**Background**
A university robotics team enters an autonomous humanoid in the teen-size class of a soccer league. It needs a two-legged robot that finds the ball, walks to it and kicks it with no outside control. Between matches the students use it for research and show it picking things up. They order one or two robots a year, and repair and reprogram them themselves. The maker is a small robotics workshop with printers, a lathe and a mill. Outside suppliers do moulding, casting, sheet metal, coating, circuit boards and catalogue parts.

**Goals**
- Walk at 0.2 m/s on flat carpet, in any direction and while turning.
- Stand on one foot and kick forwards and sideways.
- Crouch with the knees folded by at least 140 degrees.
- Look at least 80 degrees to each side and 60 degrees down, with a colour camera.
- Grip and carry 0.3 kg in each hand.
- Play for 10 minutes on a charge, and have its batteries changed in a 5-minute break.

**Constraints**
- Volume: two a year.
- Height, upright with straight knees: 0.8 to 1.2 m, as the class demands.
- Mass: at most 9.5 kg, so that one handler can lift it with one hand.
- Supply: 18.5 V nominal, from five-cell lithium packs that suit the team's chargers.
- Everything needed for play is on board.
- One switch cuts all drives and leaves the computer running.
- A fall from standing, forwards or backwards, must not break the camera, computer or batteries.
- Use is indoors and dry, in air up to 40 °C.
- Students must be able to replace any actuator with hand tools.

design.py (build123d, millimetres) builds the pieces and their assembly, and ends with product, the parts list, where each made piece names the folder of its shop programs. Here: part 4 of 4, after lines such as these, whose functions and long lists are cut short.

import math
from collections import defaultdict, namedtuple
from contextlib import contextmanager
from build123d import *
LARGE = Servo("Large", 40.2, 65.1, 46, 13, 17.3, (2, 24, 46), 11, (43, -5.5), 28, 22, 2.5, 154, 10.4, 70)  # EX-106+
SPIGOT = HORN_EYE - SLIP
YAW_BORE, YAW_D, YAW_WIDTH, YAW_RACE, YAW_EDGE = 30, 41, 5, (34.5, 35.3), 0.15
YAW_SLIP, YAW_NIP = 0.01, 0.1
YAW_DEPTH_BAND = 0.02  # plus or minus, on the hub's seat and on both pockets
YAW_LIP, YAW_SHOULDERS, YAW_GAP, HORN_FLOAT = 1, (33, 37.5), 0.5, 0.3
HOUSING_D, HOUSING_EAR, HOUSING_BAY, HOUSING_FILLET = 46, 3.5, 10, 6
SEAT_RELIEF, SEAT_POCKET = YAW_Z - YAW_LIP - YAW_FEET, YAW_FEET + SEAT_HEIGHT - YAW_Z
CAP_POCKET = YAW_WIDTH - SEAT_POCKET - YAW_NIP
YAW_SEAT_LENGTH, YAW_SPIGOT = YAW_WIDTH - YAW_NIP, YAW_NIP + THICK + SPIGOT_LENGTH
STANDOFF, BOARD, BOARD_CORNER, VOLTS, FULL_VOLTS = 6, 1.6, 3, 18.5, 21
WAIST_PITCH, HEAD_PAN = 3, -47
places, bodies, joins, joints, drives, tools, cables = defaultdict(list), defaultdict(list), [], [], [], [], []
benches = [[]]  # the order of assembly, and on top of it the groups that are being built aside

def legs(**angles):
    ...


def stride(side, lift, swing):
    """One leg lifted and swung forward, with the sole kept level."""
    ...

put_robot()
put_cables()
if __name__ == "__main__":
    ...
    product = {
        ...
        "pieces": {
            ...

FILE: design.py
            **{name: {"bought": name.replace("Clinch nut", "CLINCH")} for name in places if name.startswith("Clinch nut")},
        },
        "tolerances": {  # the depths that clamp the yaw bearings' rings, each from the face that it is cut with
            "Yaw hub": {"datums": [[(YAW_BORE + YAW_SHOULDERS[0]) / 4, 0, 0], [(YAW_BORE - YAW_SLIP) / 2, 0, YAW_WIDTH / 2]],
                        "features": [{"at": [(SPIGOT + LARGE.circle) / 4, 0, YAW_SEAT_LENGTH], "place": YAW_DEPTH_BAND}]},
            **{name: {"datums": [[0, (YAW_D + HOUSING_D) / 4, 0], [0, (YAW_D + YAW_SLIP) / 2, -pocket / 2]],
                      "features": [{"at": [0, (YAW_D + YAW_SHOULDERS[1]) / 4, -pocket], "place": YAW_DEPTH_BAND}]}
               for name, pocket in (("Bearing seat", SEAT_POCKET), ("Bearing cap", CAP_POCKET))},
        },
        "bodies": bodies,
        "joins": joins,
        # The ranges are limits in the controller, with no hard stops. A leg that rolls or turns inward needs the other to move aside
        "joints": joints,
        # Standing on one foot takes 6 N m at the hip and is for the time of a step or a kick; for longer, the trunk leans over that foot.
        "drives": drives,
        # The load is carried with the elbow bent, within 245 mm of the shoulder; at full reach it takes half the peak, and is held for seconds.
        "tools": tools,
        "balances": True,
        # Each pack has a rail of its own: XT60 plug, 30 A blade fuse, a transistor of 1.4 milliohms, and a suppressor for braking spikes. No current can pass from pack to pack.
        #   Left and right rail: a leg's seven servos and one of the waist's, 18 A with all at rated torque and 25 A in hard walking; the 56 A of all at stall passes for about a second.
        #   Body rail: arms and head, 10 A at rated torque and 31 A at stall.
        #   Logic rail, from the fullest pack through three diodes, a 2 A fuse and the black main rocker: the emblem (40 mA), and the converter that gives the computer 12 V at 1.1 A.
        #   12 V, 0.08 A from the computer's header: the fan, which brings the sink from 6.5 to about 2.5 K/W, 70 C at full load in air of 40 C.
        #   5 V, 0.5 A from the computer: camera, bus adapter and inertial unit.
        # Stop. The red rocker, in series with the main one, holds all three transistors on; opening either cuts every drive.
        # Drives. Each servo has its driver and encoder inside, and none has a brake. Each has its own two supply wires from the board, so that no plug carries another servo's current,
        # behind a fuse of its own:
        #   Legs and waist: 6.3 A time-lag, good for 4.5 A without end at 60 C. Walking takes 2.9 A rms and one foot 4 A. The 7 A of a stall passes fuse, wires and plugs until the servo's overload limit ends it.
        #   Arms: resettable, holds 1.25 A (0.95 at 60 C) against 0.9 rated, trips at 2.5 under the stall's 2.7. Head: holds 0.75 A, trips at 1.5 under the stall's 1.8.
        #   The 3 A socket in each servo is its maker's. Plugs of one size on the power board have one pin-out, so that crossing them does no harm. One RS-485 pair runs with every feed:
        #   hip (black): roll, pitch, yaw.  knee (blue): upper knee, lower knee, and by red wires ankle pitch.  ankle (blue): ankle roll.  waist (black): pitch on the left rail, yaw on the right.
        #   arm (black): a lead to shoulder pitch, a loom to twist and grip.  elbow (blue): shoulder roll, elbow.  head: pan (blue), tilt (black).
        # Signals. Bus adapter and camera: USB. Inertial unit: the computer's serial header. Start and stop buttons: two wires each to its inputs. Network: a lead to the socket on the back.
        "cables": cables,
        "order": benches[0],
        "show": [
            {"light": True, "move": {"head pan": 85, "head tilt": 35, "waist yaw": 15, **legs(elbow=-60, shoulder_roll=-8)}, "seconds": 1},
            {"move": {"head pan": -HEAD_PAN, "waist yaw": -10, **stride("left", 24, 10), "left shoulder pitch": -25, "right shoulder pitch": 25}, "seconds": 0.6},
            {"move": {"waist yaw": 10, **stride("left", 0, 0), **stride("right", 24, 10), "left shoulder pitch": 25, "right shoulder pitch": -25}, "seconds": 0.6},
            {"move": {"waist yaw": 0, "waist pitch": 15, "head tilt": 55, **stride("right", 35, -35), "right ankle pitch": 10, "right hip roll": 10, "right hip yaw": 20, "right ankle roll": -10, **legs(shoulder_roll=25)}, "seconds": 0.9},
            {"move": {"waist pitch": -8, "head tilt": 15, **stride("right", -12, 52), "right ankle pitch": -20, "right hip yaw": 0, "left shoulder pitch": 45}, "seconds": 0.4},
            {"move": {"waist pitch": 0, **stride("right", 0, 0), "right hip roll": 0, "right ankle roll": 0, **stride("left", 12, 0), "left hip roll": 12, "left hip yaw": 20, "left ankle roll": -12}, "seconds": 0.7},
            {"move": {**stride("left", 0, 0), "left hip roll": 0, "left hip yaw": 0, "left ankle roll": 0, "head tilt": -15, **legs(shoulder_pitch=125, elbow=-100, arm_twist=45, grip=75)}, "seconds": 1},
            {"move": {"head pan": 0, "head tilt": 0, **legs(shoulder_pitch=0, shoulder_roll=0, elbow=0, arm_twist=0, grip=0)}, "seconds": 1},
        ],
        "spec": {"grams": 7200, "size": [None, None, 996], "volts": VOLTS},
    }
